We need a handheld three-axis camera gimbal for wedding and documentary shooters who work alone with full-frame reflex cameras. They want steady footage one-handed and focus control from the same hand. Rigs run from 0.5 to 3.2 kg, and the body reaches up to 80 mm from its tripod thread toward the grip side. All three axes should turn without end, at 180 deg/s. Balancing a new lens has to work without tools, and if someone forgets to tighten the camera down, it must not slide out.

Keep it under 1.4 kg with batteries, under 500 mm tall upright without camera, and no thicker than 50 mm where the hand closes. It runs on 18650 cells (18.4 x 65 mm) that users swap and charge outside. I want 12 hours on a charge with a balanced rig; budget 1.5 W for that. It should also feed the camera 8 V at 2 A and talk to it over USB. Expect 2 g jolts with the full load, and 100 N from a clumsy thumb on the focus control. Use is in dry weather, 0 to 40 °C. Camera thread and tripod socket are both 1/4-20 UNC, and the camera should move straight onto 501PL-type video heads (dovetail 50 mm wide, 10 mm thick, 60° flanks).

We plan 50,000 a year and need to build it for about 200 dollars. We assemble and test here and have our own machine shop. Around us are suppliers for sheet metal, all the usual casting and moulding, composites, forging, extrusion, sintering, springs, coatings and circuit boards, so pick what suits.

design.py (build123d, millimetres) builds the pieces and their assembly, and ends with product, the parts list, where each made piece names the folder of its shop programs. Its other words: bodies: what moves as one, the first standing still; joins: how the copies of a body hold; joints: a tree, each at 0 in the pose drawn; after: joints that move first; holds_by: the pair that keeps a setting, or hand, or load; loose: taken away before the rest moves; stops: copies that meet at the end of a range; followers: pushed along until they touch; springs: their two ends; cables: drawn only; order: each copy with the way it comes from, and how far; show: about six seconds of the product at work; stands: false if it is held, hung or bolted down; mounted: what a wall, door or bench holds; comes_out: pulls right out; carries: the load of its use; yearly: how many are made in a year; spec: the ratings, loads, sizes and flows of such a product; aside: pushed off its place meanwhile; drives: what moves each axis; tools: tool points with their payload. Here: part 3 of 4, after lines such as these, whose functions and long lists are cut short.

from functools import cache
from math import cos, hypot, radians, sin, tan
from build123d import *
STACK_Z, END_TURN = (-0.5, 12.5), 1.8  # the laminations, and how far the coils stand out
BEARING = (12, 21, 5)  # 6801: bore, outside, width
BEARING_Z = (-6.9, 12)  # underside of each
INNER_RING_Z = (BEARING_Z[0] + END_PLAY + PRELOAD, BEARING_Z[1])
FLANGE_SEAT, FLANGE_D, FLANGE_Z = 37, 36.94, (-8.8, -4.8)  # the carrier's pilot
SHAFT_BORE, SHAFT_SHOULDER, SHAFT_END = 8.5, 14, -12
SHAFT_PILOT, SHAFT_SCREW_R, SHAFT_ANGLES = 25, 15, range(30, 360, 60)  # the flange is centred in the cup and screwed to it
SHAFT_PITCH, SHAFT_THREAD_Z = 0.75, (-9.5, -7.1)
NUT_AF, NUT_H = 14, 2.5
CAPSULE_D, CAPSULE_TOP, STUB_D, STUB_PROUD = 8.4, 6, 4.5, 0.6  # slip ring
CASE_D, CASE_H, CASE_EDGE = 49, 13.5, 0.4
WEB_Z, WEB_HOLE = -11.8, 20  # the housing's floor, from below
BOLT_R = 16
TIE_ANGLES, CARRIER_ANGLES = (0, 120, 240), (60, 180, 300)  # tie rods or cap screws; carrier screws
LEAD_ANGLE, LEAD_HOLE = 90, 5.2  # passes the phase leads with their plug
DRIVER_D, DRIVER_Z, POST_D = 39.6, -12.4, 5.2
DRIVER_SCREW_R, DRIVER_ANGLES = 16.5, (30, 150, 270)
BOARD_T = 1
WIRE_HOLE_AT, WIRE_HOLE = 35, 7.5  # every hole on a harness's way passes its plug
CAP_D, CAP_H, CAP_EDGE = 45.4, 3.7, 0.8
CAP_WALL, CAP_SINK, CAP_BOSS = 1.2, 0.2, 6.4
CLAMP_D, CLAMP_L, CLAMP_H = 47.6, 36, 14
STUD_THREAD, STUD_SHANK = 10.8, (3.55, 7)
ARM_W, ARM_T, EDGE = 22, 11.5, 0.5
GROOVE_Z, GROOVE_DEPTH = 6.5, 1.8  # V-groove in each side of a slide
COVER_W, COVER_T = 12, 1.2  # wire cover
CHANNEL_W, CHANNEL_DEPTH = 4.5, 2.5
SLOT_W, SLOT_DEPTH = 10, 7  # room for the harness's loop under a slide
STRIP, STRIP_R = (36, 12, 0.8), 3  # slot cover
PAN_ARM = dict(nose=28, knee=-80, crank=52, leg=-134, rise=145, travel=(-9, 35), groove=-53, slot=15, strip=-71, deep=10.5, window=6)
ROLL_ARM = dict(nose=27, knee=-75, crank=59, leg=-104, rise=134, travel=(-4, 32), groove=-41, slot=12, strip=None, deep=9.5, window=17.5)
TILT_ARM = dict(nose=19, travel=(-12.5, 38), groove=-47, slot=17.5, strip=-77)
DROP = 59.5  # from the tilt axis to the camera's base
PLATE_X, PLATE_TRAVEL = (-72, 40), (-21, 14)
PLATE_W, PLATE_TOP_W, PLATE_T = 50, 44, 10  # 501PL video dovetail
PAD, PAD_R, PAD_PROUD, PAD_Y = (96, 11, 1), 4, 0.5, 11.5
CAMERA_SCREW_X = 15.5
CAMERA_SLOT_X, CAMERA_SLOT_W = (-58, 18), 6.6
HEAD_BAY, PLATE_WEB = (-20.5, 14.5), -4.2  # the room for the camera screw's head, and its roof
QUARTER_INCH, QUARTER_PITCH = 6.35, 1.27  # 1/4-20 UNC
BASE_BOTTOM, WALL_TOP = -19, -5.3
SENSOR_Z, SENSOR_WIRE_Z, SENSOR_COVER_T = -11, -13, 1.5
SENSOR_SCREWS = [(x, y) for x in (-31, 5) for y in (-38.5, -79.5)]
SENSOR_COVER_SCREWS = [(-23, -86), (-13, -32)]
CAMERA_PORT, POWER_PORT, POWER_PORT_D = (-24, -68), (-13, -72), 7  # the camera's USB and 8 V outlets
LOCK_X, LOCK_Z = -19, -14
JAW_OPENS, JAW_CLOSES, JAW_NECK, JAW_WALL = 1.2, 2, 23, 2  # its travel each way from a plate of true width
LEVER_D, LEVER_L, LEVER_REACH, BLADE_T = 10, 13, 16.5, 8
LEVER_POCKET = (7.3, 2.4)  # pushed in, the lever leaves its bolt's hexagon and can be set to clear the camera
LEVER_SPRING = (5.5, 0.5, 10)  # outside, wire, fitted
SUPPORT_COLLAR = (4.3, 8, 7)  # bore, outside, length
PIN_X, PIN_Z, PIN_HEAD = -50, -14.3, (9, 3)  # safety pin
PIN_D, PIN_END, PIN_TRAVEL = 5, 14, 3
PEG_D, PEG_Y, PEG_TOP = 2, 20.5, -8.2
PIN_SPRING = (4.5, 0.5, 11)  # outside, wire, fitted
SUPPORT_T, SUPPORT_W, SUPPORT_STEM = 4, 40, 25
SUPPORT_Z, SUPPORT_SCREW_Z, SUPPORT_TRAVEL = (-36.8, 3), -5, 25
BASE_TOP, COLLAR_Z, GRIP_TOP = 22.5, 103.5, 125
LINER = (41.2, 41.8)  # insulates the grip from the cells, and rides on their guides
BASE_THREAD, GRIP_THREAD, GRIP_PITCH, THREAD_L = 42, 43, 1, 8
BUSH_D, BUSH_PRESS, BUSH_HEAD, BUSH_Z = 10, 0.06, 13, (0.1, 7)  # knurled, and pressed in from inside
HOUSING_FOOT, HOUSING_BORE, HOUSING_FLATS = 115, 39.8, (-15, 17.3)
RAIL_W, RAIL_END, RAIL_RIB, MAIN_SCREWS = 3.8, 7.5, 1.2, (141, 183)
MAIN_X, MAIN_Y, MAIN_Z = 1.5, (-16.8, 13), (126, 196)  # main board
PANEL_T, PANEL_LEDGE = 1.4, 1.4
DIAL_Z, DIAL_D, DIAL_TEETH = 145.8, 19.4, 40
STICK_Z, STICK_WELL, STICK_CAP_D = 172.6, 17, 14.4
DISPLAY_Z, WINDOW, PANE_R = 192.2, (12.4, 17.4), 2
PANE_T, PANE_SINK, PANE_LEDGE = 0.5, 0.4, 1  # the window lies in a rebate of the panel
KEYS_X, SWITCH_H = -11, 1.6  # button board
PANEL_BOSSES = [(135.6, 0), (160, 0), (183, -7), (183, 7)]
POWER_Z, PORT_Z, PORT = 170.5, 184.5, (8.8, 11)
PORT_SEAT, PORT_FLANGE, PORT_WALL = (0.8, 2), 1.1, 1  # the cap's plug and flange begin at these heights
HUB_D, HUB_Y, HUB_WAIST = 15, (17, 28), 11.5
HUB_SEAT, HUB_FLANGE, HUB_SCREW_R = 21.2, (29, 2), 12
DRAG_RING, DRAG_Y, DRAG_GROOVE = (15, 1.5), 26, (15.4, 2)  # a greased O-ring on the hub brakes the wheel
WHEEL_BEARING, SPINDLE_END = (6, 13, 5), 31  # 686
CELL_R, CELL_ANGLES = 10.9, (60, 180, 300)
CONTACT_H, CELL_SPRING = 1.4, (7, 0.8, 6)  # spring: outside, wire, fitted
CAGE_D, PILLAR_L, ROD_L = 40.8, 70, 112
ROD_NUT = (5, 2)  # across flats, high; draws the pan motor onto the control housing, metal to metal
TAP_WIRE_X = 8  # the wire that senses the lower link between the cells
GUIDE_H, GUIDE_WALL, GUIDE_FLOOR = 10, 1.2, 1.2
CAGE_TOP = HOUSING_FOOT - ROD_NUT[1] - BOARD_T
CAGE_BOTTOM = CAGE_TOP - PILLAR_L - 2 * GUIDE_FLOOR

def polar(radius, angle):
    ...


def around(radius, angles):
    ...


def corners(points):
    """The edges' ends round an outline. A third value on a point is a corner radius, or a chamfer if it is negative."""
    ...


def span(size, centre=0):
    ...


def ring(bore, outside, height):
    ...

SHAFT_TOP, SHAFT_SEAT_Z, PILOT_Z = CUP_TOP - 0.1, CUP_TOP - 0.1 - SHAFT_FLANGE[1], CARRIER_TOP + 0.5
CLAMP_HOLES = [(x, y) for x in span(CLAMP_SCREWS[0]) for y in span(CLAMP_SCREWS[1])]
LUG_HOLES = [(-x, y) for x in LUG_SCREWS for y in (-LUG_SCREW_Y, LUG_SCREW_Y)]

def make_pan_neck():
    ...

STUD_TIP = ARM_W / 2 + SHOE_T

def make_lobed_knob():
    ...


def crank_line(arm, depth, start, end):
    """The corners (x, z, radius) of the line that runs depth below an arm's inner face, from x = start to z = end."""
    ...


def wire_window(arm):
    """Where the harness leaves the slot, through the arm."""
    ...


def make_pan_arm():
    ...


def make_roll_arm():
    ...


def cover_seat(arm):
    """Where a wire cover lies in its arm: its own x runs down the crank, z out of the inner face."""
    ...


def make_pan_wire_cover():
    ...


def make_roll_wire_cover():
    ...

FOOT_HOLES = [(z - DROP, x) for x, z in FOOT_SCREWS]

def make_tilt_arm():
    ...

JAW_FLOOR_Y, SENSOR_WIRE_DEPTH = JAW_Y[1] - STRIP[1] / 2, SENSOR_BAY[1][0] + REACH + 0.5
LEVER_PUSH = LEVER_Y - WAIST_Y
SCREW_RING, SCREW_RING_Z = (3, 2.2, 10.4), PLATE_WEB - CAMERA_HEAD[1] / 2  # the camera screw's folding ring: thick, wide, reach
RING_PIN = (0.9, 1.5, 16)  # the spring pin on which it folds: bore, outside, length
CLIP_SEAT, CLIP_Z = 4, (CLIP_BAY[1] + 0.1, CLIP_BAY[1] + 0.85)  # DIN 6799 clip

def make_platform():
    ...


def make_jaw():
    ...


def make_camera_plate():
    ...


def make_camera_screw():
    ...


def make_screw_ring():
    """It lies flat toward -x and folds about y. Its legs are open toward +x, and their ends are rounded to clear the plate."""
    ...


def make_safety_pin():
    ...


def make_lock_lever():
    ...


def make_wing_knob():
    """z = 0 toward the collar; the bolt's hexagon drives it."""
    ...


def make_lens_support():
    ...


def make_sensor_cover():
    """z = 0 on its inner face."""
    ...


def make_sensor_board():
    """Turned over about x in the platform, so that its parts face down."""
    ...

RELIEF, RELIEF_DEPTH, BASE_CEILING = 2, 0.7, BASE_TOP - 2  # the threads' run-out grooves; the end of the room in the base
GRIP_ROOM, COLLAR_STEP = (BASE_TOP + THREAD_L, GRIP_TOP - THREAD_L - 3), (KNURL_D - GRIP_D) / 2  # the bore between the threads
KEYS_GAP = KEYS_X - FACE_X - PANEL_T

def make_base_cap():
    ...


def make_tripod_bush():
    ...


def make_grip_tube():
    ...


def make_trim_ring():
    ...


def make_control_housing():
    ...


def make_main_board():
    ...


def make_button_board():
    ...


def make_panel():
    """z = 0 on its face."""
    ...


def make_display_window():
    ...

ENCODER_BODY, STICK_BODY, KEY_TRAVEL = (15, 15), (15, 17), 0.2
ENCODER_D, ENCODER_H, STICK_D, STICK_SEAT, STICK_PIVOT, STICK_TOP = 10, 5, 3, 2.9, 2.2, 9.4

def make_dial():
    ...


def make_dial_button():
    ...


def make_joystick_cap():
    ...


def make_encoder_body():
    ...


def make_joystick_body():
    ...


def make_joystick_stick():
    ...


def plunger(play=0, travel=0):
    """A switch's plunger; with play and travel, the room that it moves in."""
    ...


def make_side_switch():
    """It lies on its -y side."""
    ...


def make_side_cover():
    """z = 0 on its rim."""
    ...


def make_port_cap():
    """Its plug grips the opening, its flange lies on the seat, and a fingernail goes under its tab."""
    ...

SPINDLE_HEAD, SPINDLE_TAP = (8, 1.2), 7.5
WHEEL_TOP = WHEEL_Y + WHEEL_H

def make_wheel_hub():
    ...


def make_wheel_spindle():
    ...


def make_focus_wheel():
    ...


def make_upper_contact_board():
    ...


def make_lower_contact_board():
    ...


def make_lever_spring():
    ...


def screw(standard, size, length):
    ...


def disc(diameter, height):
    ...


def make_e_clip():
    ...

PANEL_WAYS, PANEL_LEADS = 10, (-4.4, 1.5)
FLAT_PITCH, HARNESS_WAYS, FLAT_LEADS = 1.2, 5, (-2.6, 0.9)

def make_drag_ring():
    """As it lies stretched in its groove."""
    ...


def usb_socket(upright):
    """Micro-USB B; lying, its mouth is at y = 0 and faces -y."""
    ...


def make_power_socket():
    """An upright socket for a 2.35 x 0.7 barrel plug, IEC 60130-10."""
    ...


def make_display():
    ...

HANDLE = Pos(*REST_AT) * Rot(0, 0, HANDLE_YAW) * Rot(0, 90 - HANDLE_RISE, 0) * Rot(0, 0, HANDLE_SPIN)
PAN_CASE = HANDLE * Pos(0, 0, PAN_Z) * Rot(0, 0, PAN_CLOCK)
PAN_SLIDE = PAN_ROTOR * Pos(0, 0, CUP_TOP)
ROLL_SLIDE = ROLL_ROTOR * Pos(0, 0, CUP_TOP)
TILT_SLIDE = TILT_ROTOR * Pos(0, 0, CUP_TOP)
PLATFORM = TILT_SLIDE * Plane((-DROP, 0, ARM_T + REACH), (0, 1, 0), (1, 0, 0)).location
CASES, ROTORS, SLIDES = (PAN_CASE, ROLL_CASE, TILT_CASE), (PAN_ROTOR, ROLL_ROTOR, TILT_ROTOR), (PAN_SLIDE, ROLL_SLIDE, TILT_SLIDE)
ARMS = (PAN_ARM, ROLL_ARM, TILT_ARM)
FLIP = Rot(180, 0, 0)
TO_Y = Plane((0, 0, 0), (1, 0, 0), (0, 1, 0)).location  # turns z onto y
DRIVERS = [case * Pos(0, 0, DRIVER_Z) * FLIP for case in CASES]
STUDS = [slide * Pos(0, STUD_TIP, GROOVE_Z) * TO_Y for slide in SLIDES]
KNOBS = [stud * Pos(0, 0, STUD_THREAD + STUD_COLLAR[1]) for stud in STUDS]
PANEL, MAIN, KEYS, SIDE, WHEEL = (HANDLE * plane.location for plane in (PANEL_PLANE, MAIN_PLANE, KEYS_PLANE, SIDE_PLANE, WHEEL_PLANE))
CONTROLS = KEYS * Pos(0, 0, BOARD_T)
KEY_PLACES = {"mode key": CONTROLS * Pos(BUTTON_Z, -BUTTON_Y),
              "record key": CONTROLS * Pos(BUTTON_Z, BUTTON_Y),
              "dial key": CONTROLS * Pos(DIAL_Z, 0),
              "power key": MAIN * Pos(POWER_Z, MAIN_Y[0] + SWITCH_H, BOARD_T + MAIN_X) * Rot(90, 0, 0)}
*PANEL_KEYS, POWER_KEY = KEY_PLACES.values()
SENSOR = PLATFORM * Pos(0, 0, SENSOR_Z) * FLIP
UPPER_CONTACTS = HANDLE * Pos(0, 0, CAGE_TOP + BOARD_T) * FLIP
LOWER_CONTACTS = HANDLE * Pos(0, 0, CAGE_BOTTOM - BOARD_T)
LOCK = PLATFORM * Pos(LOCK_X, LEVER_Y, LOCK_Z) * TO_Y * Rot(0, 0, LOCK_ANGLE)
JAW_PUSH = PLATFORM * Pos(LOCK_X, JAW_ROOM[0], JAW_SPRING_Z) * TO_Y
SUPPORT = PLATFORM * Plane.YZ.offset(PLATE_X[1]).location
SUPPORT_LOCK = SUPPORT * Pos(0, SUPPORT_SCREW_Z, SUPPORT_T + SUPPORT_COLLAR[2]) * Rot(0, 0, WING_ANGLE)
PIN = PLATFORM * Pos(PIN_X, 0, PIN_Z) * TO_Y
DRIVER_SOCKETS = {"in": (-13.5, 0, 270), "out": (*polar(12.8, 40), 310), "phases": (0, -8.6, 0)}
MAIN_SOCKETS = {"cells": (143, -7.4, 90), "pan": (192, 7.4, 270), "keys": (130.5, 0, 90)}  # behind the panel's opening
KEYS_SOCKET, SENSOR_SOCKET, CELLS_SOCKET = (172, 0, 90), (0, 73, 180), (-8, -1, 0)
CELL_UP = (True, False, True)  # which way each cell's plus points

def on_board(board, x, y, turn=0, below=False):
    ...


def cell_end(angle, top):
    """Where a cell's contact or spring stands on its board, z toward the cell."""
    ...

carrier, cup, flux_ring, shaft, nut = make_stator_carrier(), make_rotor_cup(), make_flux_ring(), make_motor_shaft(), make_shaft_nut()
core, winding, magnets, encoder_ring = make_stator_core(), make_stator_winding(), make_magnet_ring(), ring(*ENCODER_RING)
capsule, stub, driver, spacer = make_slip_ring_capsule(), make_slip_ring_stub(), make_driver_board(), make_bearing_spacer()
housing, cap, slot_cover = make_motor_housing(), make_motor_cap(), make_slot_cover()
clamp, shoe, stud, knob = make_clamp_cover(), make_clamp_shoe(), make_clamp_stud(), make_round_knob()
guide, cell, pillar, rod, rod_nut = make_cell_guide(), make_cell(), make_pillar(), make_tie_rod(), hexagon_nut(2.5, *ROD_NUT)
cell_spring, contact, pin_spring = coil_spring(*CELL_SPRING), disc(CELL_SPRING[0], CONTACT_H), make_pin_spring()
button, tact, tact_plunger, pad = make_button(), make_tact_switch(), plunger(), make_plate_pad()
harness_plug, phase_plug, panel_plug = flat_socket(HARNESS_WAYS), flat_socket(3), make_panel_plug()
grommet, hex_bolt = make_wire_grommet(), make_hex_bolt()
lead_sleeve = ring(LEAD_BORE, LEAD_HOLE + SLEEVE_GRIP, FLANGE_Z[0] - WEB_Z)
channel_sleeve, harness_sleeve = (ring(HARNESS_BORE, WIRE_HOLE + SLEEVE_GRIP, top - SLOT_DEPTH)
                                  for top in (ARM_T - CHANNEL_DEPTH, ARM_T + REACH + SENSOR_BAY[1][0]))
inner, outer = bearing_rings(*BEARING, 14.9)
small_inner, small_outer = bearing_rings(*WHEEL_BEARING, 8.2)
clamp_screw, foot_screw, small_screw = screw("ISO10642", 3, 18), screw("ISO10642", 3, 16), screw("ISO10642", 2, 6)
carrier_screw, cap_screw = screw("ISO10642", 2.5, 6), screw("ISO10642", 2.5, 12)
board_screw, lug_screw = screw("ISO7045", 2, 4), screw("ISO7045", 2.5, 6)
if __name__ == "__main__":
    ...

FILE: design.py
    panel_screw, shaft_screw = screw("TAPPING", 2.2, 6), screw("ISO10642", 2, 5)
    wheel_bearings = [WHEEL * Pos(0, 0, y) for y in (HUB_Y[0], HUB_Y[1] - WHEEL_BEARING[2])]
    ties = around(BOLT_R, TIE_ANGLES)

    assembly = Compound(children=[
        HANDLE * make_control_housing(),  # Control housing-1
        HANDLE * make_grip_tube(),  # Grip tube-1
        HANDLE * Pos(0, 0, GRIP_ROOM[0]) * ring(*LINER, GRIP_ROOM[1] - GRIP_ROOM[0]),  # Grip liner-1
        HANDLE * make_base_cap(),  # Base cap-1
        HANDLE * make_tripod_bush(),  # Tripod bush-1
        HANDLE * Pos(0, 0, GRIP_TOP) * make_trim_ring(),  # Trim ring-1
        *[PAN_CASE * Pos(x, y, FLANGE_Z[1]) * rod for x, y in ties],  # Tie rod
        *[HANDLE * Pos(x, y, HOUSING_FOOT - ROD_NUT[1]) * rod_nut for x, y in ties],  # Rod nut
        *[HANDLE * Pos(x, y, CAGE_BOTTOM + GUIDE_FLOOR) * pillar for x, y in ties],  # Pillar
        *[board * Pos(0, 0, BOARD_T) * guide for board in (UPPER_CONTACTS, LOWER_CONTACTS)],  # Cell guide
        UPPER_CONTACTS * make_upper_contact_board(),  # Upper contact board-1
        LOWER_CONTACTS * make_lower_contact_board(),  # Lower contact board-1
        *[cell_end(angle, up) * contact for angle, up in zip(CELL_ANGLES, CELL_UP)],  # Cell contact
        *[cell_end(angle, not up) * cell_spring for angle, up in zip(CELL_ANGLES, CELL_UP)],  # Cell spring
        *[cell_end(angle, not up) * Pos(0, 0, CELL_SPRING[2]) * cell for angle, up in zip(CELL_ANGLES, CELL_UP)],  # Cell
        MAIN * make_main_board(),  # Main board-1
        on_board(MAIN, PORT_Z, MAIN_Y[0] - 0.6) * usb_socket(False),  # USB socket-1
        POWER_KEY * make_side_switch(),  # Power switch-1
        POWER_KEY * plunger(),  # Power plunger-1
        SIDE * make_side_cover(),  # Side cover-1
        SIDE * make_port_cap(),  # Port cap-1
        PANEL * make_panel(),  # Panel-1
        PANEL * Pos(0, 0, -PANE_SINK) * make_display_window(),  # Display window-1
        PANEL * Pos(0, 0, -PANEL_T - 1.4) * make_display(),  # Display-1
        KEYS * make_button_board(),  # Button board-1
        *[PANEL * Pos(z, y, -PANEL_T - KEYS_GAP - BOARD_T) * FLIP * panel_screw for z, y in PANEL_BOSSES],  # Panel screw
        *[place * tact for place in PANEL_KEYS],  # Tact switch
        *[place * tact_plunger for place in PANEL_KEYS],  # Tact plunger
        *[place * button for place in (*PANEL_KEYS[:2], POWER_KEY)],  # Button
        CONTROLS * Pos(DIAL_Z, 0) * make_encoder_body(),  # Encoder body-1
        CONTROLS * Pos(DIAL_Z, 0, 0.05) * ring(7, ENCODER_D, ENCODER_H),  # Encoder sleeve-1
        CONTROLS * Pos(DIAL_Z, 0) * make_dial(),  # Dial-1
        CONTROLS * Pos(DIAL_Z, 0) * make_dial_button(),  # Dial button-1
        CONTROLS * Pos(STICK_Z, 0) * make_joystick_body(),  # Joystick body-1
        CONTROLS * Pos(STICK_Z, 0) * make_joystick_stick(),  # Joystick stick-1
        CONTROLS * Pos(STICK_Z, 0) * make_joystick_cap(),  # Joystick cap-1
        WHEEL * make_wheel_hub(),  # Wheel hub-1
        WHEEL * Pos(0, 0, DRAG_Y) * make_drag_ring(),  # Drag ring-1
        WHEEL * make_wheel_spindle(),  # Wheel spindle-1
        WHEEL * make_focus_wheel(),  # Focus wheel-1
        WHEEL * Pos(0, 0, HUB_Y[0] - SPINDLE_HEAD[1] - 2) * disc(5, 2),  # Wheel magnet-1
        *[place * small_outer for place in wheel_bearings],  # Wheel bearing outer ring
        *[place * small_inner for place in wheel_bearings],  # Wheel bearing inner ring
        PAN_CASE * make_pan_neck(),  # Pan neck-1
        *[case * housing for case in CASES[1:]],  # Motor housing
        *[case * Pos(0, 0, -CASE_H) * FLIP * cap for case in CASES[1:]],  # Motor cap
        *[case * Pos(-WIRE_HOLE_AT, 0, -CASE_H) * grommet for case in CASES[1:]],  # Wire grommet
        *[case * Pos(*polar(BOLT_R, LEAD_ANGLE), WEB_Z) * lead_sleeve for case in CASES],  # Lead sleeve
        *[slide * Pos(wire_window(arm), 0, SLOT_DEPTH) * channel_sleeve for slide, arm in zip(SLIDES[:2], ARMS)],  # Channel sleeve
        TILT_SLIDE * Pos(wire_window(TILT_ARM), 0, SLOT_DEPTH) * harness_sleeve,  # Harness sleeve-1
        *[case * carrier for case in CASES],  # Stator carrier
        *[case * core for case in CASES],  # Stator core
        *[case * winding for case in CASES],  # Stator winding
        *[case * Pos(0, 0, z) * outer for case in CASES for z in BEARING_Z],  # Bearing outer ring
        *[rotor * Pos(0, 0, z) * inner for rotor in ROTORS for z in INNER_RING_Z],  # Bearing inner ring
        *[rotor * Pos(0, 0, INNER_RING_Z[0] + BEARING[2]) * spacer for rotor in ROTORS],  # Bearing spacer
        *[rotor * cup for rotor in ROTORS],  # Rotor cup
        *[rotor * flux_ring for rotor in ROTORS],  # Flux ring
        *[rotor * magnets for rotor in ROTORS],  # Rotor magnets
        *[rotor * shaft for rotor in ROTORS],  # Motor shaft
        *[rotor * Pos(0, 0, INNER_RING_Z[0] - NUT_H) * nut for rotor in ROTORS],  # Shaft nut
        *[rotor * Pos(0, 0, SHAFT_END) * encoder_ring for rotor in ROTORS],  # Encoder magnet
        *[rotor * capsule for rotor in ROTORS],  # Slip ring capsule
        *[case * stub for case in CASES],  # Slip ring stub
        *[board * driver for board in DRIVERS],  # Driver board
        *[on_board(board, *DRIVER_SOCKETS[name]) * harness_plug for board in DRIVERS for name in ("in", "out")],  # Harness plug
        on_board(MAIN, *MAIN_SOCKETS["pan"]) * harness_plug,  # Harness plug-7
        on_board(MAIN, *MAIN_SOCKETS["cells"]) * harness_plug,  # Harness plug-8
        on_board(UPPER_CONTACTS, *CELLS_SOCKET, below=True) * harness_plug,  # Harness plug-9
        on_board(SENSOR, *SENSOR_SOCKET) * harness_plug,  # Harness plug-10
        *[on_board(board, *DRIVER_SOCKETS["phases"]) * phase_plug for board in DRIVERS],  # Phase plug
        on_board(MAIN, *MAIN_SOCKETS["keys"]) * panel_plug,  # Panel plug-1
        on_board(KEYS, *KEYS_SOCKET, below=True) * panel_plug,  # Panel plug-2
        *[slide * clamp for slide in SLIDES],  # Clamp cover
        *[slide * Plane((0, STUD_TIP, GROOVE_Z), (1, 0, 0), (0, -1, 0)).location * shoe for slide in SLIDES],  # Clamp shoe
        *[place * stud for place in STUDS],  # Clamp stud
        *[place * knob for place in KNOBS[:2]],  # Round knob
        KNOBS[2] * make_lobed_knob(),  # Lobed knob-1
        PAN_SLIDE * make_pan_arm(),  # Pan arm-1
        ROLL_SLIDE * make_roll_arm(),  # Roll arm-1
        TILT_SLIDE * make_tilt_arm(),  # Tilt arm-1
        PAN_SLIDE * cover_seat(PAN_ARM) * make_pan_wire_cover(),  # Pan wire cover-1
        ROLL_SLIDE * cover_seat(ROLL_ARM) * make_roll_wire_cover(),  # Roll wire cover-1
        *[slide * Pos(arm["strip"], 0, 0.1) * slot_cover for slide, arm in ((PAN_SLIDE, PAN_ARM), (TILT_SLIDE, TILT_ARM))],  # Slot cover
        PLATFORM * Pos(LOCK_X - STRIP[0] / 2, JAW_FLOOR_Y, BASE_BOTTOM + 0.1) * slot_cover,  # Slot cover-3
        PLATFORM * make_platform(),  # Platform-1
        PLATFORM * Pos(LOCK_X, 0) * make_jaw(),  # Jaw-1
        LOCK * make_lock_lever(),  # Lock lever-1
        LOCK * Pos(0, 0, LEVER_L - LEVER_POCKET[1]) * hex_bolt,  # Lever screw-1
        LOCK * Pos(0, 0, -LEVER_PUSH) * make_lever_spring(),  # Lever spring-1
        PIN * make_safety_pin(),  # Safety pin-1
        *[place * pin_spring for place in (PIN * Pos(0, 0, PIN_END - PIN_SPRING[2]), JAW_PUSH)],  # Pin spring
        PLATFORM * Pos(PIN_X, PEG_Y, PEG_TOP - 8) * disc(PEG_D, 8),  # Peg-1
        SENSOR * make_sensor_board(),  # Sensor board-1
        on_board(SENSOR, CAMERA_PORT[0], -CAMERA_PORT[1], 90) * usb_socket(True),  # Camera socket-1
        on_board(SENSOR, POWER_PORT[0], -POWER_PORT[1]) * make_power_socket(),  # Power socket-1
        PLATFORM * Pos(0, 0, BASE_BOTTOM + SENSOR_COVER_T) * make_sensor_cover(),  # Sensor cover-1
        PLATFORM * make_camera_plate(),  # Camera plate-1
        *[PLATFORM * Pos(sum(PLATE_X) / 2, y, -PAD[2]) * pad for y in (-PAD_Y, PAD_Y)],  # Plate pad
        PLATFORM * Pos(CAMERA_SCREW_X, 0) * make_camera_screw(),  # Camera screw-1
        PLATFORM * Pos(CAMERA_SCREW_X, 0, SCREW_RING_Z) * make_screw_ring(),  # Screw ring-1
        PLATFORM * Pos(CAMERA_SCREW_X, -RING_PIN[2] / 2, SCREW_RING_Z) * TO_Y * ring(*RING_PIN),  # Ring pin-1
        PLATFORM * Pos(CAMERA_SCREW_X, 0, CLIP_Z[0]) * make_e_clip(),  # Screw clip-1
        SUPPORT * make_lens_support(),  # Lens support-1
        SUPPORT * Pos(0, SUPPORT_SCREW_Z, SUPPORT_T) * ring(*SUPPORT_COLLAR),  # Support collar-1
        SUPPORT_LOCK * hex_bolt,  # Support bolt-1
        SUPPORT_LOCK * Pos(0, 0, 0.1) * make_wing_knob(),  # Wing knob-1
        *[rotor * Pos(x, y, SHAFT_TOP) * shaft_screw for rotor in ROTORS for x, y in around(SHAFT_SCREW_R, SHAFT_ANGLES)],  # Shaft screw
        *[slide * Pos(x, y, CLAMP_H) * clamp_screw for slide in SLIDES for x, y in CLAMP_HOLES],  # Clamp screw
        *[TILT_SLIDE * Pos(x, y) * FLIP * foot_screw for x, y in FOOT_HOLES],  # Foot screw
        *[case * Pos(x, y, WEB_Z) * FLIP * carrier_screw for case in CASES for x, y in around(BOLT_R, CARRIER_ANGLES)],  # Carrier screw
        *[case * Pos(x, y, CAP_SINK - CASE_H - CAP_H) * FLIP * cap_screw for case in CASES[1:] for x, y in ties],  # Cap screw
        *[case * Pos(x, y, -CASE_H) * FLIP * lug_screw for case in CASES[1:] for x, y in LUG_HOLES],  # Lug screw
        *[LOWER_CONTACTS * Pos(x, y) * FLIP * lug_screw for x, y in ties],  # Cage screw
        *[case * Pos(x, y, DRIVER_Z - BOARD_T) * FLIP * board_screw for case in CASES for x, y in around(DRIVER_SCREW_R, DRIVER_ANGLES)],  # Board screw
        *[on_board(MAIN, z, 0) * board_screw for z in MAIN_SCREWS],  # Board screw
        *[on_board(SENSOR, x, -y) * board_screw for x, y in SENSOR_SCREWS],  # Board screw
        *[WHEEL * Pos(x, y, HUB_SEAT + HUB_FLANGE[1]) * small_screw for x, y in around(HUB_SCREW_R, (0, 180))],  # Small screw
        WHEEL * Pos(0, 0, WHEEL_TOP) * screw("ISO10642", 3, 8),  # Wheel screw-1
        *[PLATFORM * Pos(x, y, BASE_BOTTOM) * FLIP * small_screw for x, y in SENSOR_COVER_SCREWS],  # Small screw
    ])


# ================================================================ the product
def point(frame, x=0, y=0, z=0):
    return [round(value, 4) for value in (frame * Pos(x, y, z)).position]


def way(frame, x=0, y=0, z=0):
    return [round(b - a, 6) for a, b in zip(frame.position, (frame * Pos(x, y, z)).position)]


def copies(name, *numbers):
    return [f"{name}-{number}" for number in numbers]


def of_motor(k, name, each=1):
    """The copies of a piece that belong to motor k: 0 is pan, 1 roll, 2 tilt."""
    return copies(name, *range(k * each + 1, (k + 1) * each + 1))


def ones(*names):
    return [f"{name}-1" for name in names]


def put(what, frame=None, toward=(0, 0, 1), travel=40):
    return {"put": what} if frame is None else {"put": what, "from": way(frame, *toward), "travel": travel}


UP, DOWN, FORWARD = (0, 0, 1), (0, 0, -1), (1, 0, 0)
AXES, LINKS = ("pan", "roll", "tilt"), ("handle", "pan arm", "roll arm", "tilt arm")
ARM_COPIES, SLEEVE_COPIES = ones("Pan arm", "Roll arm", "Tilt arm"), ["Channel sleeve-1", "Channel sleeve-2", "Harness sleeve-1"]
CASE_COPIES, KNOB_COPIES = ["Pan neck-1", "Motor housing-1", "Motor housing-2"], ["Round knob-1", "Round knob-2", "Lobed knob-1"]
KEY_COPIES = dict(zip(KEY_PLACES, (("Button-1", "Tact plunger-1", "Tact switch-1"), ("Button-2", "Tact plunger-2", "Tact switch-2"),
                                   ("Dial button-1", "Tact plunger-3", "Tact switch-3"), ("Button-3", "Power plunger-1", "Power switch-1"))))
PAYLOAD = 3.2  # kg
# The user sets the slides until camera and arms balance. They stand as drawn here, and the camera's centre of mass
# takes the place that balances them about roll and tilt
BALANCED = (0.5, -7.5, DROP + 5)


def fixed_side(k):
    single = [copy for name in ("Stator carrier", "Stator core", "Stator winding", "Lead sleeve", "Slip ring stub", "Driver board", "Phase plug")
              for copy in of_motor(k, name)]
    on_lug = (("Motor cap", 1), ("Wire grommet", 1), ("Cap screw", 3), ("Lug screw", 4)) if k else ()
    closing = [copy for name, each in on_lug for copy in of_motor(k - 1, name, each)]
    return [CASE_COPIES[k], *single, *closing, *of_motor(k, "Bearing outer ring", 2),
            *of_motor(k, "Harness plug", 2), *of_motor(k, "Carrier screw", 3), *of_motor(k, "Board screw", 3)]


def turning_side(k):
    names = ("Rotor cup", "Flux ring", "Rotor magnets", "Motor shaft", "Bearing spacer", "Shaft nut",
             "Encoder magnet", "Slip ring capsule", "Clamp cover", "Clamp shoe")
    return [*(copy for name in names for copy in of_motor(k, name)), *of_motor(k, "Bearing inner ring", 2),
            *of_motor(k, "Shaft screw", len(SHAFT_ANGLES)), *of_motor(k, "Clamp screw", 4)]


def motor_joins(k):
    """The nut is tightened to 2.5 N m with thread locker, the outer rings have retaining compound,
    and the slip ring's stub a dab of silicone, so that it floats."""
    pairs = [("Stator core", "Stator carrier", "glue"), ("Flux ring", "Rotor cup", "press"), ("Rotor magnets", "Flux ring", "glue"),
             ("Encoder magnet", "Motor shaft", "glue"), ("Slip ring capsule", "Motor shaft", "glue"),
             ("Slip ring stub", "Driver board", "glue"), ("Phase plug", "Driver board", "solder"), ("Shaft nut", "Motor shaft", "glue")]
    return [*([f"{a}-{k + 1}", f"{b}-{k + 1}", how] for a, b, how in pairs), [KNOB_COPIES[k], f"Clamp stud-{k + 1}", "press"],
            [f"Lead sleeve-{k + 1}", CASE_COPIES[k], "press"], [SLEEVE_COPIES[k], ARM_COPIES[k], "press"],
            *([copy, f"Stator carrier-{k + 1}", "glue"] for copy in of_motor(k, "Bearing outer ring", 2)),
            *([copy, f"Driver board-{k + 1}", "solder"] for copy in of_motor(k, "Harness plug", 2))]

def motor_joints(k):
    """All three axes turn without end, on slip rings; the joystick steers tilt from -135 to 185 degrees off level."""
    axis, slide, rotor = AXES[k], SLIDES[k], f"{AXES[k]} rotor"
    return [{"name": axis, "type": "hinge", "on": LINKS[k], "moves": rotor, "at": point(CASES[k]), "axis": way(CASES[k], *UP)},
            {"name": f"{axis} clamp", "type": "screw", "pitch": 0.7, "on": rotor, "moves": f"{axis} knob",
             "at": point(STUDS[k]), "axis": way(STUDS[k], *UP), "range": [0, 15 * 360], "comes_out": True},
            {"name": f"{axis} balance", "type": "slide", "on": rotor, "moves": LINKS[k + 1],
             "at": point(slide, z=ARM_T / 2), "axis": way(slide, 1), "range": list(ARMS[k]["travel"]),
             "after": {f"{axis} clamp": 180}, "holds_by": [f"Clamp shoe-{k + 1}", ARM_COPIES[k]]}]


def motor_steps(k):
    """Builds motor k aside, as the group "<axis> motor"."""
    case, axis, one = CASES[k], AXES[k], lambda *names: [f"{name}-{k + 1}" for name in names]
    lower, upper = zip(of_motor(k, "Bearing outer ring", 2), of_motor(k, "Bearing inner ring", 2))
    return [{"group": f"{axis} rotor",
             "steps": [put(one("Rotor cup")), put(one("Motor shaft"), case, UP), put(of_motor(k, "Shaft screw", len(SHAFT_ANGLES)), case, UP),
                       put(one("Flux ring"), case, DOWN), put(one("Rotor magnets"), case, DOWN)]},
            {"group": f"{axis} driver",
             "steps": [put(one("Driver board")), put(of_motor(k, "Harness plug", 2) + one("Phase plug"), case, DOWN, 10)]},
            {"group": f"{axis} motor", "steps": [
                put(one("Stator carrier")), put(list(lower), case, DOWN), put(one("Bearing spacer"), case, UP), put(list(upper), case, UP),
                put(one("Stator core", "Stator winding"), case, UP), put([f"@{axis} rotor"], case, UP),
                put(one("Shaft nut"), case, DOWN), put(one("Encoder magnet"), case, DOWN),
                put(one("Slip ring capsule", "Slip ring stub"), case, DOWN), put([CASE_COPIES[k]], case, DOWN),
                put(of_motor(k, "Carrier screw", 3) + one("Lead sleeve"), case, DOWN),
                put([f"@{axis} driver"], case, DOWN), put(of_motor(k, "Board screw", 3), case, DOWN)]}]


def clamp_steps(k, what):
    """Lays an arm on rotor k and closes the clamp over it."""
    slide = SLIDES[k]
    return [put(what, slide, UP, 60), put(of_motor(k, "Clamp shoe"), slide, (0, 1, 0)),
            put(of_motor(k, "Clamp cover"), slide, UP, 20), put(of_motor(k, "Clamp screw", 4), slide, UP, 22),
            {"group": f"{AXES[k]} thumbscrew", "steps": [put(of_motor(k, "Clamp stud")), put([KNOB_COPIES[k]], STUDS[k], UP)]},
            put([f"@{AXES[k]} thumbscrew"], STUDS[k], UP)]


def link_steps(k):
    """The harness of motor k is laid into its open arm and covered. Its plug then passes through the lug of the next motor,
    which is screwed on, plugged in and capped."""
    slide, case = SLIDES[k], CASES[k + 1]
    return [put([SLEEVE_COPIES[k]], slide, UP), put([f"{AXES[k].capitalize()} wire cover-1"], slide, UP, 120),
            put([f"@{AXES[k + 1]} motor"], case, DOWN), put(of_motor(k, "Lug screw", 4) + of_motor(k, "Wire grommet"), case, DOWN),
            put(of_motor(k, "Motor cap"), case, DOWN), put(of_motor(k, "Cap screw", 3), case, DOWN)]


# Electrics.
# Cell rail: 9.8 to 12.6 V, 4 A, from the upper contact board, through its 5 A fuse and its protector, which watches each cell
# and opens on deep discharge or short circuit, to the main board. A resistor across the protector's switch wakes it on fresh cells.
# Motor rail: the same, behind the main board's switch, which also blocks a reversed pack. A long press on the power button cuts it,
# as do hot cells. The main controller reads the rail's shunt, and holds the motors to what the outlets leave of its 4 A.
# Logic: 3.3 V, from a step-down converter on the main board, on each driver board and on the sensor board; 0.7 W in all.
# Outlets for the camera: USB 5 V 1 A and 8 V 2 A, from two step-down converters on the sensor board, which are off until enabled.
# The data lines of both USB sockets pass a TVS array at the socket.
# Pan, roll and tilt motor (1.33 A rated, 1.5 A peak, at which each takes 1.3 A from flat cells; no brake):
# the 2.5 A bridge on the driver board in its housing, by the phase leads.
# Their encoders lie on those boards, and the inertial sensor on the sensor board.
# The harness (motor rail and return on two 2 A ways each, and one bus line) runs main board > pan driver > slip ring > roll driver >
# slip ring > tilt driver > slip ring > sensor board.
# Joystick, dial, buttons and display: the button board, by the two halves of the panel ribbon. Focus wheel: a Hall chip on the main board.
RIBBON, BEND = 0.7, 2.2  # thickness and bend radius of the harness, which is 3.5 wide: five leads of AWG 28 side by side
LOOP_Z, LOOP_RUN = 3.1, 15  # a service loop's height over the main board, and how far it runs from its plug
LEFT, RIGHT, BACK = (0, 1, 0), (0, -1, 0), (-1, 0, 0)


def on_cable(body, frame, at, toward):
    return [body, point(frame, *at), way(frame, *toward)]


def plug_end(body, plug, leaving, leads=FLAT_LEADS):
    return on_cable(body, plug, (0, *leads), RIGHT if leaving else LEFT)


def cable(finish, *through, d=RIBBON):
    return {"d": d, "finish": finish, "through": list(through)}


def motor_cables(k):
    case, body, lead, plug_z = CASES[k], LINKS[k], polar(BOLT_R, LEAD_ANGLE), DRIVER_Z - BOARD_T - FLAT_LEADS[1]
    phases, outlet = (on_board(DRIVERS[k], *DRIVER_SOCKETS[name]) for name in ("phases", "out"))
    crest = (0, BEND - hypot(*DRIVER_SOCKETS["out"][:2]), BEND + STUB_PROUD - BOARD_T)
    return [cable("red plastic", on_cable(body, case, (*lead, STACK_Z[0] - END_TURN - 0.3), DOWN),
                  on_cable(body, case, (*lead, plug_z + BEND), DOWN), plug_end(body, phases, False)),
            cable("yellow plastic", on_cable(body, case, (0, 0, DRIVER_Z - STUB_PROUD), DOWN),
                  on_cable(body, outlet, crest, LEFT), plug_end(body, outlet, False))]


def harness(k):
    """From slip ring k, by a rolling loop under the slide, through the arm and along it, to the next board."""
    arm, slide, rotor, link, low = ARMS[k], SLIDES[k], f"{AXES[k]} rotor", LINKS[k + 1], 0.4
    high, loop, window = low + 2 * BEND, BEND - arm["travel"][0] / 2, wire_window(arm)
    through = [on_cable(rotor, ROTORS[k], (0, 0, CAPSULE_TOP), UP), on_cable(rotor, slide, (0, 0, low - BEND), UP),
               on_cable(rotor, slide, (BEND, 0, low), FORWARD),
               on_cable(link, slide, (loop, 0, low), FORWARD), on_cable(link, slide, (loop + BEND, 0, low + BEND), UP),
               on_cable(link, slide, (loop, 0, high), BACK),
               on_cable(link, slide, (window + BEND, 0, high), BACK), on_cable(link, slide, (window, 0, high + BEND), UP)]
    if arm is TILT_ARM:
        return cable("black plastic", *through, plug_end(link, on_board(SENSOR, *SENSOR_SOCKET), False))
    depth, case, under_cap = (COVER_T + CHANNEL_DEPTH) / 2, CASES[k + 1], -CASE_H - (CAP_H - CAP_WALL) / 2
    through.append(on_cable(link, slide, (window - BEND, 0, ARM_T - depth), BACK))
    uphill = 180 - arm["crank"]
    for turn, before, after in zip(list(corners(crank_line(arm, depth, 0, arm["rise"])))[1:3], (180, uphill), (uphill, 90)):
        through += [on_cable(link, slide, (end.X, 0, end.Y), (polar(1, angle)[0], 0, polar(1, angle)[1]))
                    for end, angle in ((turn[0], before), (turn[-1], after))]
    return cable("black plastic", *through, on_cable(link, case, (-WIRE_HOLE_AT - BEND, 0, -depth), FORWARD),
                 on_cable(link, case, (-WIRE_HOLE_AT, 0, -depth - BEND), DOWN), on_cable(link, case, (-WIRE_HOLE_AT, 0, under_cap + BEND), DOWN),
                 on_cable(link, case, (BEND - WIRE_HOLE_AT, 0, under_cap), FORWARD),
                 plug_end(link, on_board(DRIVERS[k + 1], *DRIVER_SOCKETS["in"]), False))


def looped_lead(finish, start, end):
    """A lead with a service loop before its plug on the main board: long enough to be taken out through the panel's opening."""
    high = LOOP_Z + 2 * BEND
    loop = (((0, 2, high), RIGHT), ((0, -LOOP_RUN, high), RIGHT), ((0, -LOOP_RUN - BEND, high - BEND), DOWN),
            ((0, -LOOP_RUN, LOOP_Z), LEFT), ((0, -8, LOOP_Z), LEFT))
    return cable(finish, plug_end("handle", start, True), on_cable("handle", start, (0, FLAT_LEADS[0] - BEND, FLAT_LEADS[1] + BEND), UP),
                 *(on_cable("handle", end, *place) for place in loop), plug_end("handle", end, False))


def panel_ribbon(side):
    """One half. It is folded back behind the button board, which can be held 35 clear of the handle while it is plugged in."""
    keys, main = on_board(KEYS, *KEYS_SOCKET, below=True) * Pos(side, 0), on_board(MAIN, *MAIN_SOCKETS["keys"]) * Pos(-side, 0)
    low, high = PANEL_LEADS[1], PANEL_LEADS[1] + 2 * BEND
    fold = (((0, -LOOP_RUN, low), RIGHT), ((0, -LOOP_RUN - BEND, low + BEND), UP), ((0, -LOOP_RUN, high), LEFT), ((0, 25, high), LEFT))
    return cable("white plastic", plug_end("handle", keys, True, PANEL_LEADS), *(on_cable("handle", keys, *place) for place in fold),
                 plug_end("handle", main, False, PANEL_LEADS), d=0.6)


def handle_cables():
    return [looped_lead("red plastic", on_board(UPPER_CONTACTS, *CELLS_SOCKET, below=True), on_board(MAIN, *MAIN_SOCKETS["cells"])),
            looped_lead("black plastic", on_board(DRIVERS[0], *DRIVER_SOCKETS["in"]), on_board(MAIN, *MAIN_SOCKETS["pan"])),
            *(panel_ribbon(side) for side in span(PANEL_WAYS / 2)),
            cable("orange plastic", on_cable("handle", CONTROLS, (DISPLAY_Z - 2, 0, KEYS_GAP - 1.4), DOWN),
                  on_cable("handle", CONTROLS, (DISPLAY_Z - 2, 0, 0), DOWN), d=0.3),
            *(cable(finish, *(on_cable("handle", HANDLE, (x, 0, z), UP) for z in (CAGE_BOTTOM, CAGE_TOP)), d=d)
              for finish, x, d in (("black plastic", 0, 1.4), ("blue plastic", TAP_WIRE_X, 0.8)))]


def thread(male, d, pitch, start, end):
    return {"male": male, "d": d, "pitch": pitch, "from": [0, 0, start], "to": [0, 0, end]}


def made(name, material, finish, **more):
    return {name: {"folder": name.lower().replace(" ", "_"), "material": material, "finish": finish, **more}}


def bought(name, what, **more):
    return {name: {"bought": what, **more}}


ALLOY, PROFILE_ALLOY, STAINLESS = "aluminium 6061-T6", "aluminium 6063-T6", "stainless steel 303"
BLACK, BLACK_PLASTIC, GREY_PLASTIC = "#2b2c30 anodised aluminium", "#222326 plastic", "#4a4c51 plastic"
STATOR = "frameless gimbal motor stator 4113, 24 slots, 4.9 ohm, 0.3 N m/A, 12 V 1.5 A"
SLIP_RING = "capsule slip ring, 5 ways, 24 V 2 A a way, 8.4 mm, with plugs on its leads"
PIECES = [
    *(made(name, ALLOY, BLACK)
      for name in ("Pan neck", "Rotor cup", "Pan arm", "Roll arm", "Tilt arm", "Round knob", "Lobed knob", "Focus wheel", "Wheel hub")),
    *(made(name, "aluminium A380", "#2b2c30 paint") for name in ("Motor housing", "Clamp cover")), made("Lens support", "aluminium 5052-H32", BLACK),
    *(made(name, PROFILE_ALLOY, BLACK) for name in ("Clamp shoe", "Platform", "Camera plate", "Jaw", "Lock lever")),
    made("Control housing", PROFILE_ALLOY, BLACK, threads=[thread(True, GRIP_THREAD, GRIP_PITCH, HOUSING_FOOT, GRIP_TOP - RELIEF)]),
    made("Grip tube", ALLOY, BLACK,
         threads=[thread(False, GRIP_THREAD, GRIP_PITCH, GRIP_TOP, GRIP_ROOM[1]), thread(False, BASE_THREAD, GRIP_PITCH, BASE_TOP, GRIP_ROOM[0])]),
    made("Base cap", ALLOY, BLACK, threads=[thread(True, BASE_THREAD, GRIP_PITCH, BASE_TOP + RELIEF, BASE_TOP + THREAD_L - 1)]),
    made("Tripod bush", STAINLESS, "stainless steel", threads=[thread(False, QUARTER_INCH, QUARTER_PITCH, *BUSH_Z)]),
    made("Trim ring", ALLOY, "#c42330 anodised aluminium"), made("Stator carrier", ALLOY, "aluminium"), made("Safety pin", ALLOY, "aluminium"),
    made("Flux ring", "mild steel S235", "zinc steel"), *(made(name, "aluminium 7075-T6", "aluminium") for name in ("Motor shaft", "Bearing spacer")),
    made("Wheel spindle", STAINLESS, "stainless steel"),
    made("Clamp stud", "stainless steel 304", "stainless steel", threads=[thread(True, 4, 0.7, 0, STUD_THREAD - 1)]),
    made("Camera screw", "stainless steel 304", "stainless steel"), made("Screw ring", PROFILE_ALLOY, BLACK),
    *(made(name, "stainless steel 304", "stainless steel") for name in ("Pin spring", "Lever spring")),
    *(made(name, "PC-ABS", BLACK_PLASTIC) for name in ("Motor cap", "Pan wire cover", "Roll wire cover", "Side cover", "Sensor cover")),
    made("Cell guide", "PC-ABS V0", BLACK_PLASTIC),
    made("Panel", "PC", GREY_PLASTIC), *(made(name, "ABS", GREY_PLASTIC) for name in ("Dial button", "Button")),
    *(made(name, "acetal (POM)", GREY_PLASTIC) for name in ("Dial", "Joystick cap")),
    made("Wing knob", "PA6-GF30", BLACK_PLASTIC), made("Port cap", "TPE", "black rubber"), made("Plate pad", "rubber NBR", "black rubber"),
    made("Slot cover", "PC", BLACK_PLASTIC), made("Display window", "PC", "clear"),
    *(made(name, "FR4", "#1d5c36 plastic")
      for name in ("Main board", "Button board", "Driver board", "Sensor board", "Upper contact board", "Lower contact board")),
    bought("Stator core", STATOR, material="electrical steel M270-35A", finish="steel", grams=42),
    bought("Stator winding", STATOR, material="copper", finish="copper", grams=26),
    bought("Rotor magnets", "frameless gimbal motor magnet ring, 28 poles, NdFeB", finish="nickel", grams=13),
    *(bought(f"Bearing {part} ring", "BEARING 6801") for part in ("outer", "inner")),
    *(bought(f"Wheel bearing {part} ring", "BEARING 686") for part in ("outer", "inner")),
    bought("Shaft nut", "panel nut M12x0.75, 14 across flats, 2.5 high", material="brass C360",
           finish="brass", grams=1.2, threads=[thread(False, BEARING[0], SHAFT_PITCH, 0, NUT_H)]),
    bought("Encoder magnet", "ring magnet 19 x 10.5 x 2.5, NdFeB, magnetised across", finish="nickel", grams=3.7),
    bought("Wheel magnet", "disc magnet 5 x 2, NdFeB, magnetised across", finish="nickel", grams=0.3),
    bought("Drag ring", "ORING 15x1.5", material="rubber NBR"),
    bought("Grip liner", "insulating tube 41.8 x 41.2 x 83.5", material="PC", finish="black plastic", grams=3.9),
    bought("Slip ring capsule", SLIP_RING, finish="black plastic", grams=2), bought("Slip ring stub", SLIP_RING, finish="brass", grams=0.8),
    bought("Cell", "CELL 18650", grams=45),
    bought("Cell spring", "battery contact spring 7 x 9 free, 0.8 beryllium copper wire, nickel-plated, 10 milliohm, 5 A", finish="nickel", grams=0.5),
    bought("Cell contact", "battery button contact 7 x 1.4, nickel-plated", material="brass C260", finish="nickel", grams=0.2),
    bought("Pillar", "hexagon spacer M2.5 x 70, 4.5 across flats, tapped at both ends", material=ALLOY, finish="aluminium", grams=3,
           threads=[thread(False, 2.5, 0.45, 0, 10), thread(False, 2.5, 0.45, PILLAR_L, PILLAR_L - 10)]),
    bought("Tie rod", f"ROD M2.5x{ROD_L}"), bought("Rod nut", "ISO4032 M2.5"),
    bought("Wire grommet", "split push-in cable grommet for a 7.5 hole, 4.5 bore", material="rubber EPDM", finish="black rubber", grams=0.2),
    *(bought(name, f"split silicone cable sleeve {size}", material="silicone", finish="white rubber", grams=grams)
      for name, size, grams in (("Lead sleeve", "5.3 x 3 x 3", 0.05), ("Channel sleeve", "7.6 x 4.5 x 2", 0.07),
                                ("Harness sleeve", "7.6 x 4.5 x 12", 0.4))),
    *(bought(name, f"Molex Pico-EZmate {ways}-way socket with plug, 50 V 2 A a pin", finish="black plastic", grams=0.1)
      for name, ways in (("Harness plug", HARNESS_WAYS), ("Phase plug", 3))),
    bought("Panel plug", f"JST SH {PANEL_WAYS}-way socket with plug, 50 V 1 A a pin", finish="white plastic", grams=0.3),
    bought("USB socket", "micro-USB B socket, lying, 5 V, data lines only", finish="steel", grams=0.3),
    bought("Power socket", "DC socket 2.35 x 0.7, upright, 12 V 2 A", finish="black plastic", grams=0.4),
    bought("Camera socket", "micro-USB B socket, upright, 5 V 1.8 A", finish="steel", grams=0.3),
    *(bought(f"Power {part}", "side-push tact switch SKRT, 12 V 50 mA", finish="black plastic", grams=grams)
      for part, grams in (("switch", 0.1), ("plunger", 0.005))),
    *(bought(f"Tact {part}", "tact switch B3U, 12 V 50 mA", finish="black plastic", grams=grams)
      for part, grams in (("switch", 0.02), ("plunger", 0.005))),
    *(bought(f"Encoder {part}", "hollow-shaft rotary encoder with serrated sleeve, 20 detents, 5 V 1 mA", finish="black plastic", grams=0.4)
      for part in ("body", "sleeve")),
    *(bought(f"Joystick {part}", "two-axis thumb joystick with knurled stick, 10k, self-centring, 5 V", finish="black plastic", grams=grams)
      for part, grams in (("body", 1.8), ("stick", 0.2))),
    bought("Display", "OLED module 0.6 inch, 3.3 V 15 mA, with flex tail", finish="#d5dbe3 plastic", material="glass", grams=0.7),
    bought("Peg", "hardened dowel pin 2 m6 x 8, ISO 8734", material="bearing steel 100Cr6", finish="steel", grams=0.2),
    bought("Ring pin", "spring pin 1.5 x 16, ISO 8752", material="stainless steel 304", finish="stainless steel", grams=0.14),
    bought("Screw clip", "DIN6799 4"), bought("Support bolt", "ISO4017 M4x20", finish="stainless steel"),
    bought("Support collar", "round spacer 8 x 4.3 x 7", material="brass C360", finish="brass", grams=2.1),
    bought("Clamp screw", "ISO10642 M3x18", finish="stainless steel"), bought("Lever screw", "ISO4017 M4x20", finish="stainless steel"),
    *(bought(name, size) for name, size in (
        ("Foot screw", "ISO10642 M3x16"), ("Wheel screw", "ISO10642 M3x8"), ("Carrier screw", "ISO10642 M2.5x6"),
        ("Cap screw", "ISO10642 M2.5x12"), ("Small screw", "ISO10642 M2x6"), ("Shaft screw", "ISO10642 M2x5"),
        ("Lug screw", "ISO7045 M2.5x6"), ("Cage screw", "ISO7045 M2.5x6"), ("Board screw", "ISO7045 M2x4"), ("Panel screw", "TAPPING 2.2x6"))),
]

LEVEL_AT = {swing: dict(zip(AXES, values)) for swing, values in (
    (-90, (-89, 90, -68)), (-80, (-51, 86, -31)), (-60, (-21, 70, -3)), (0, (1, 13, 9)),
    (60, (22, -45, -3)), (80, (52, -61, -31)), (90, (91, -65, -68)))}


def sweep(*swings):
    return [{"move": LEVEL_AT[end], "seconds": round(0.25 + abs(end - start) / 300, 2), "steady": True} for start, end in zip(swings, swings[1:])]


product = {
    "name": "Handheld three-axis camera gimbal",
    "yearly": 50000,
    "pieces": {name: piece for entry in PIECES for name, piece in entry.items()},
    "bodies": {
        "handle": ["Control housing-1"],
        "grip": ones("Grip tube", "Grip liner", "Base cap", "Tripod bush"),
        "focus wheel": ones("Focus wheel", "Wheel spindle", "Wheel magnet", "Wheel screw") + copies("Wheel bearing inner ring", 1, 2),
        "dial": ones("Dial", "Encoder sleeve"),
        "joystick": ones("Joystick stick", "Joystick cap"),
        # A cap only lies on its plunger, shut in by the panel or the side cover
        **{key: [cap, stem] for key, (cap, stem, _) in KEY_COPIES.items()},
        "port cap": ["Port cap-1"],
        **{f"{axis} rotor": turning_side(k) for k, axis in enumerate(AXES)},
        **{f"{axis} knob": [f"Clamp stud-{k + 1}", KNOB_COPIES[k]] for k, axis in enumerate(AXES)},
        "pan arm": ones("Pan arm", "Pan wire cover", "Slot cover", "Channel sleeve") + fixed_side(1),
        "roll arm": ones("Roll arm", "Roll wire cover") + ["Channel sleeve-2"] + fixed_side(2),
        "tilt arm": [*ones("Tilt arm", "Platform", "Lever spring", "Sensor board", "Camera socket", "Power socket", "Sensor cover"),
                     "Harness sleeve-1", "Harness plug-10", *copies("Slot cover", 2, 3), *copies("Pin spring", 1, 2),
                     *copies("Foot screw", 1, 2, 3), *copies("Board screw", 12, 13, 14, 15), *copies("Small screw", 3, 4)],
        "lever screw": ["Lever screw-1"],
        "plate lever": ["Lock lever-1"],
        "jaw": ["Jaw-1"],
        "safety pin": ones("Safety pin", "Peg"),
        "plate": ones("Camera plate", "Support collar") + copies("Plate pad", 1, 2),
        "camera screw": ones("Camera screw", "Screw clip", "Ring pin"),
        "screw ring": ["Screw ring-1"],
        "support knob": ones("Wing knob", "Support bolt"),
        "lens support": ["Lens support-1"],
    },
    # Glue on a thread is thread locker, which every fixing screw in metal has too. Panel, covers and pads have double-sided tape,
    # which peels for service
    "joins": [
        *(join for k in range(3) for join in motor_joins(k)),
        *([f"Wheel bearing outer ring-{n}", "Wheel hub-1", "press"] for n in (1, 2)),
        *([f"Wheel bearing inner ring-{n}", "Wheel spindle-1", "press"] for n in (1, 2)),
        *([*ones(a, b), "press"] for a, b in (("Focus wheel", "Wheel spindle"), ("Dial", "Encoder sleeve"),
                                              ("Joystick cap", "Joystick stick"), ("Peg", "Safety pin"), ("Tripod bush", "Base cap"),
                                              ("Harness sleeve", "Platform"), ("Ring pin", "Camera screw"))),
        *([*ones(a, b), "glue"] for a, b in (("Wheel magnet", "Wheel spindle"), ("Panel", "Control housing"),
                                             ("Side cover", "Control housing"), ("Display", "Panel"), ("Display window", "Panel"),
                                             ("Pan wire cover", "Pan arm"), ("Roll wire cover", "Roll arm"), ("Slot cover", "Pan arm"),
                                             ("Base cap", "Grip tube"), ("Grip liner", "Grip tube"), ("Trim ring", "Control housing"))),
        *([f"Wire grommet-{n}", f"Motor housing-{n}", "press"] for n in (1, 2)),
        *([f"Tie rod-{n}", "Stator carrier-1", "glue"] for n in (1, 2, 3)),
        ["Slot cover-2", "Tilt arm-1", "glue"], ["Slot cover-3", "Platform-1", "glue"], ["Wing knob-1", "Support bolt-1", "glue"],
        *([f"Plate pad-{n}", "Camera plate-1", "glue"] for n in (1, 2)),
        *([copy, "Main board-1", "solder"] for copy in ones("USB socket", "Power switch", "Panel plug") + copies("Harness plug", 7, 8)),
        *([copy, "Button board-1", "solder"] for copy in ones("Encoder body", "Joystick body") + copies("Tact switch", 1, 2, 3) + ["Panel plug-2"]),
        *([copy, "Sensor board-1", "solder"] for copy in ("Camera socket-1", "Power socket-1", "Harness plug-10")),
        *([copy, "Upper contact board-1", "solder"] for copy in ("Harness plug-9", "Cell contact-1", "Cell spring-2", "Cell contact-3")),
        *([copy, "Lower contact board-1", "solder"] for copy in ("Cell spring-1", "Cell contact-2", "Cell spring-3")),
    ],
    "joints": [
        *(joint for k in range(3) for joint in motor_joints(k)),
        {"name": "grip", "type": "screw", "pitch": GRIP_PITCH, "on": "handle", "moves": "grip",
         "at": point(HANDLE, z=GRIP_TOP), "axis": way(HANDLE, *DOWN), "range": [0, 11 * 360], "comes_out": True},
        {"name": "focus", "type": "hinge", "on": "handle", "moves": "focus wheel", "at": point(WHEEL, z=HUB_Y[1]), "axis": way(WHEEL, *UP),
         "holds_by": ones("Drag ring", "Focus wheel")},
        {"name": "dial", "type": "hinge", "on": "handle", "moves": "dial", "at": point(CONTROLS, DIAL_Z, 0, 2), "axis": way(CONTROLS, *UP)},
        {"name": "stick", "type": "ball", "on": "handle", "moves": "joystick",
         "at": point(CONTROLS, STICK_Z, 0, STICK_PIVOT), "axis": way(CONTROLS, *UP),
         "range": [-12, 12], "holds_by": ones("Joystick stick", "Joystick body")},  # two crossed pivots with a centring spring, and no twist
        *({"name": key, "type": "slide", "on": "handle", "moves": key, "at": point(place, z=SWITCH_H),
           "axis": way(place, *DOWN), "range": [0, KEY_TRAVEL], "holds_by": KEY_COPIES[key][1:]}
          for key, place in KEY_PLACES.items()),
        {"name": "port cap", "type": "slide", "on": "handle", "moves": "port cap",
         "at": point(SIDE, 0, PORT_Z, PORT_SEAT[1]), "axis": way(SIDE, *UP), "range": [0, 15], "loose": True},
        {"name": "plate lock", "type": "screw", "pitch": 0.7, "on": "tilt arm", "moves": "lever screw",
         "at": point(LOCK), "axis": way(LOCK, *UP), "range": [0, 9 * 360], "comes_out": True},
        {"name": "lever reset", "type": "slide", "on": "lever screw", "moves": "plate lever",
         "at": point(LOCK, z=LEVER_L / 2), "axis": way(LOCK, *DOWN), "range": [0, LEVER_PUSH]},  # pushed in, it also turns freely
        {"name": "jaw", "type": "slide", "on": "tilt arm", "moves": "jaw",
         "at": point(JAW_PUSH, z=PIN_SPRING[2]), "axis": way(JAW_PUSH, *UP), "range": [0, JAW_OPENS], "after": {"plate lock": 2 * 360}},
        {"name": "safety", "type": "slide", "on": "tilt arm", "moves": "safety pin",
         "at": point(PIN, z=PEG_Y), "axis": way(PIN, *DOWN), "range": [0, PIN_TRAVEL]},
        {"name": "plate", "type": "slide", "on": "tilt arm", "moves": "plate",
         "at": point(PLATFORM, LOCK_X, 0, -PLATE_T), "axis": way(PLATFORM, *FORWARD), "range": list(PLATE_TRAVEL),
         "after": {"plate lock": 180}, "holds_by": ones("Jaw", "Camera plate")},
        {"name": "camera screw", "type": "slide", "on": "plate", "moves": "camera screw",
         "at": point(PLATFORM, CAMERA_SCREW_X, 0, PLATE_WEB), "axis": way(PLATFORM, *FORWARD),
         "range": [end - CAMERA_SCREW_X for end in CAMERA_SLOT_X], "holds_by": "hand"},  # it also turns, and holds once it is tight in the camera
        {"name": "screw ring", "type": "hinge", "on": "camera screw", "moves": "screw ring",
         "at": point(PLATFORM, CAMERA_SCREW_X, 0, SCREW_RING_Z), "axis": way(PLATFORM, *RIGHT),
         "range": [0, 61], "holds_by": ones("Screw ring", "Ring pin")},  # with the plate off it folds out fully
        {"name": "support lock", "type": "screw", "pitch": 0.7, "on": "plate", "moves": "support knob",
         "at": point(SUPPORT_LOCK), "axis": way(SUPPORT_LOCK, *UP), "range": [0, 13 * 360], "comes_out": True},
        {"name": "support", "type": "slide", "on": "plate", "moves": "lens support",
         "at": point(SUPPORT, 0, SUPPORT_SCREW_Z), "axis": way(PLATFORM, *UP), "range": [0, SUPPORT_TRAVEL],
         "after": {"support lock": 180}, "holds_by": ones("Support collar", "Lens support")},
    ],
    "stops": [
        *({"joint": f"{axis} balance", "at": end, "between": [ARM_COPIES[k], f"Clamp cover-{k + 1}"]}
          for k, axis in enumerate(AXES) for end in ARMS[k]["travel"]),
        *({"joint": key, "at": end, "between": pieces[1:]} for key, pieces in KEY_COPIES.items() for end in (0, KEY_TRAVEL)),
        *({"joint": "plate", "at": end, "between": ones("Camera plate", "Peg")} for end in PLATE_TRAVEL),
        *({"joint": "safety", "at": end, "between": ones("Peg", "Platform")} for end in (0, PIN_TRAVEL)),
        *({"joint": joint, "at": end, "between": ones(*pair)} for joint, end, *pair in (
            ("lever reset", 0, "Lock lever", "Lever screw"), ("lever reset", LEVER_PUSH, "Lock lever", "Platform"),
            ("jaw", 0, "Jaw", "Camera plate"), ("jaw", JAW_OPENS, "Jaw", "Platform"))),
        *({"joint": "support", "at": end, "between": ones("Lens support", "Support bolt")} for end in (0, SUPPORT_TRAVEL)),
    ],
    "followers": [{"joint": "jaw", "between": ones("Jaw", "Lever screw"), "toward": 1}],
    "springs": [{"copy": copy, "from": ["tilt arm", point(seat)], "to": [body, point(seat, z=size[2])]} for copy, body, seat, size in (
        ("Pin spring-1", "safety pin", PIN * Pos(0, 0, PIN_END - PIN_SPRING[2]), PIN_SPRING), ("Pin spring-2", "jaw", JAW_PUSH, PIN_SPRING),
        ("Lever spring-1", "plate lever", LOCK * Pos(0, 0, -LEVER_PUSH), LEVER_SPRING))],
    "drives": [{"joint": axis, "by": [f"Stator core-{k + 1}", f"Rotor magnets-{k + 1}"], "rated": 0.4, "peak": 0.45, "speed": 180, "brake": False}
               for k, axis in enumerate(AXES)],
    "tools": [{"on": "Camera plate-1", "at": point(PLATFORM, *BALANCED), "payload_kg": PAYLOAD}],
    "cables": [*handle_cables(), *(lead for k in range(3) for lead in (*motor_cables(k), harness(k)))],
    # Every lead comes with its plug on. The handle's leads are plugged in through the panel's opening, which is closed last.
    "order": [
        *(step for k in range(3) for step in motor_steps(k)),
        {"group": "main board", "steps": [put(["Main board-1"]), put(ones("USB socket", "Panel plug") + copies("Harness plug", 7, 8), MAIN, UP, 10),
                                          put(ones("Power switch", "Power plunger"), MAIN, UP, 10)]},
        {"group": "keys", "steps": [put(["Button board-1"]), put(["Panel plug-2"], KEYS, DOWN, 10),
                                    *(put([f"Tact switch-{n}", f"Tact plunger-{n}"], KEYS, UP, 10) for n in (1, 2, 3)),
                                    put(ones("Encoder body", "Encoder sleeve"), KEYS, UP, 15),
                                    put(ones("Joystick body", "Joystick stick"), KEYS, UP, 15)]},
        {"group": "panel", "steps": [put(["Panel-1"]), put(["Display-1"], PANEL, DOWN), put(["Display window-1"], PANEL, UP),
                                     put(copies("Button", 1, 2), PANEL, DOWN), put(["@keys"], PANEL, DOWN),
                                     put(copies("Panel screw", 1, 2, 3, 4), PANEL, DOWN),
                                     put(["Dial button-1"], PANEL, UP), put(ones("Dial", "Joystick cap"), PANEL, UP)]},
        # No press force passes through balls: the first bearing goes onto the spindle by its inner ring and into the hub by its outer ring,
        # the second by both rings at once, while a stepped anvil backs the hub and the spindle's head.
        {"group": "wheel spindle", "steps": [put(["Wheel spindle-1"]), put(ones("Wheel bearing outer ring", "Wheel bearing inner ring"), WHEEL, UP)]},
        {"group": "wheel hub", "steps": [put(["Wheel hub-1"]), put(["@wheel spindle"], WHEEL, DOWN),
                                         put(["Wheel bearing outer ring-2", "Wheel bearing inner ring-2"], WHEEL, UP),
                                         put(["Wheel magnet-1"], WHEEL, DOWN), put(["Drag ring-1"], WHEEL, UP)]},
        {"group": "controls", "steps": [
            put(["Control housing-1"]), put(["@main board"], HANDLE, UP, 90), put(copies("Board screw", 10, 11), MAIN, UP),
            put(["@wheel hub"], WHEEL, UP), put(copies("Small screw", 1, 2), WHEEL, UP),
            put(["Focus wheel-1"], WHEEL, UP), put(["Wheel screw-1"], WHEEL, UP),
            put(["Button-3"], SIDE, UP), put(["Side cover-1"], SIDE, UP), put(["Port cap-1"], SIDE, UP)]},
        {"group": "upper contacts",
         "steps": [put(["Upper contact board-1"]), put(["Harness plug-9"], HANDLE, UP),
                   put(["Cell contact-1", "Cell spring-2", "Cell contact-3"], HANDLE, DOWN)]},
        {"group": "lower contacts", "steps": [put(["Lower contact board-1"]), put(["Cell spring-1", "Cell contact-2", "Cell spring-3"], HANDLE, UP)]},
        {"group": "grip", "steps": [put(["Base cap-1"]), put(["Tripod bush-1"], HANDLE, UP), put(["Grip tube-1"], HANDLE, UP),
                                    put(["Grip liner-1"], HANDLE, UP, 100)]},
        {"group": "sensor", "steps": [put(["Sensor board-1"]), put(["Camera socket-1", "Power socket-1", "Harness plug-10"], SENSOR, UP, 10)]},
        {"group": "plate lever", "steps": [put(["Lock lever-1"]), put(["Lever screw-1"], LOCK, UP), put(["Lever spring-1"], LOCK, DOWN)]},
        {"group": "jaw", "steps": [put(["Jaw-1"]), put(["Pin spring-2"], JAW_PUSH, DOWN)]},
        {"group": "support knob", "steps": [put(["Wing knob-1"]), put(["Support bolt-1"], SUPPORT_LOCK, DOWN)]},
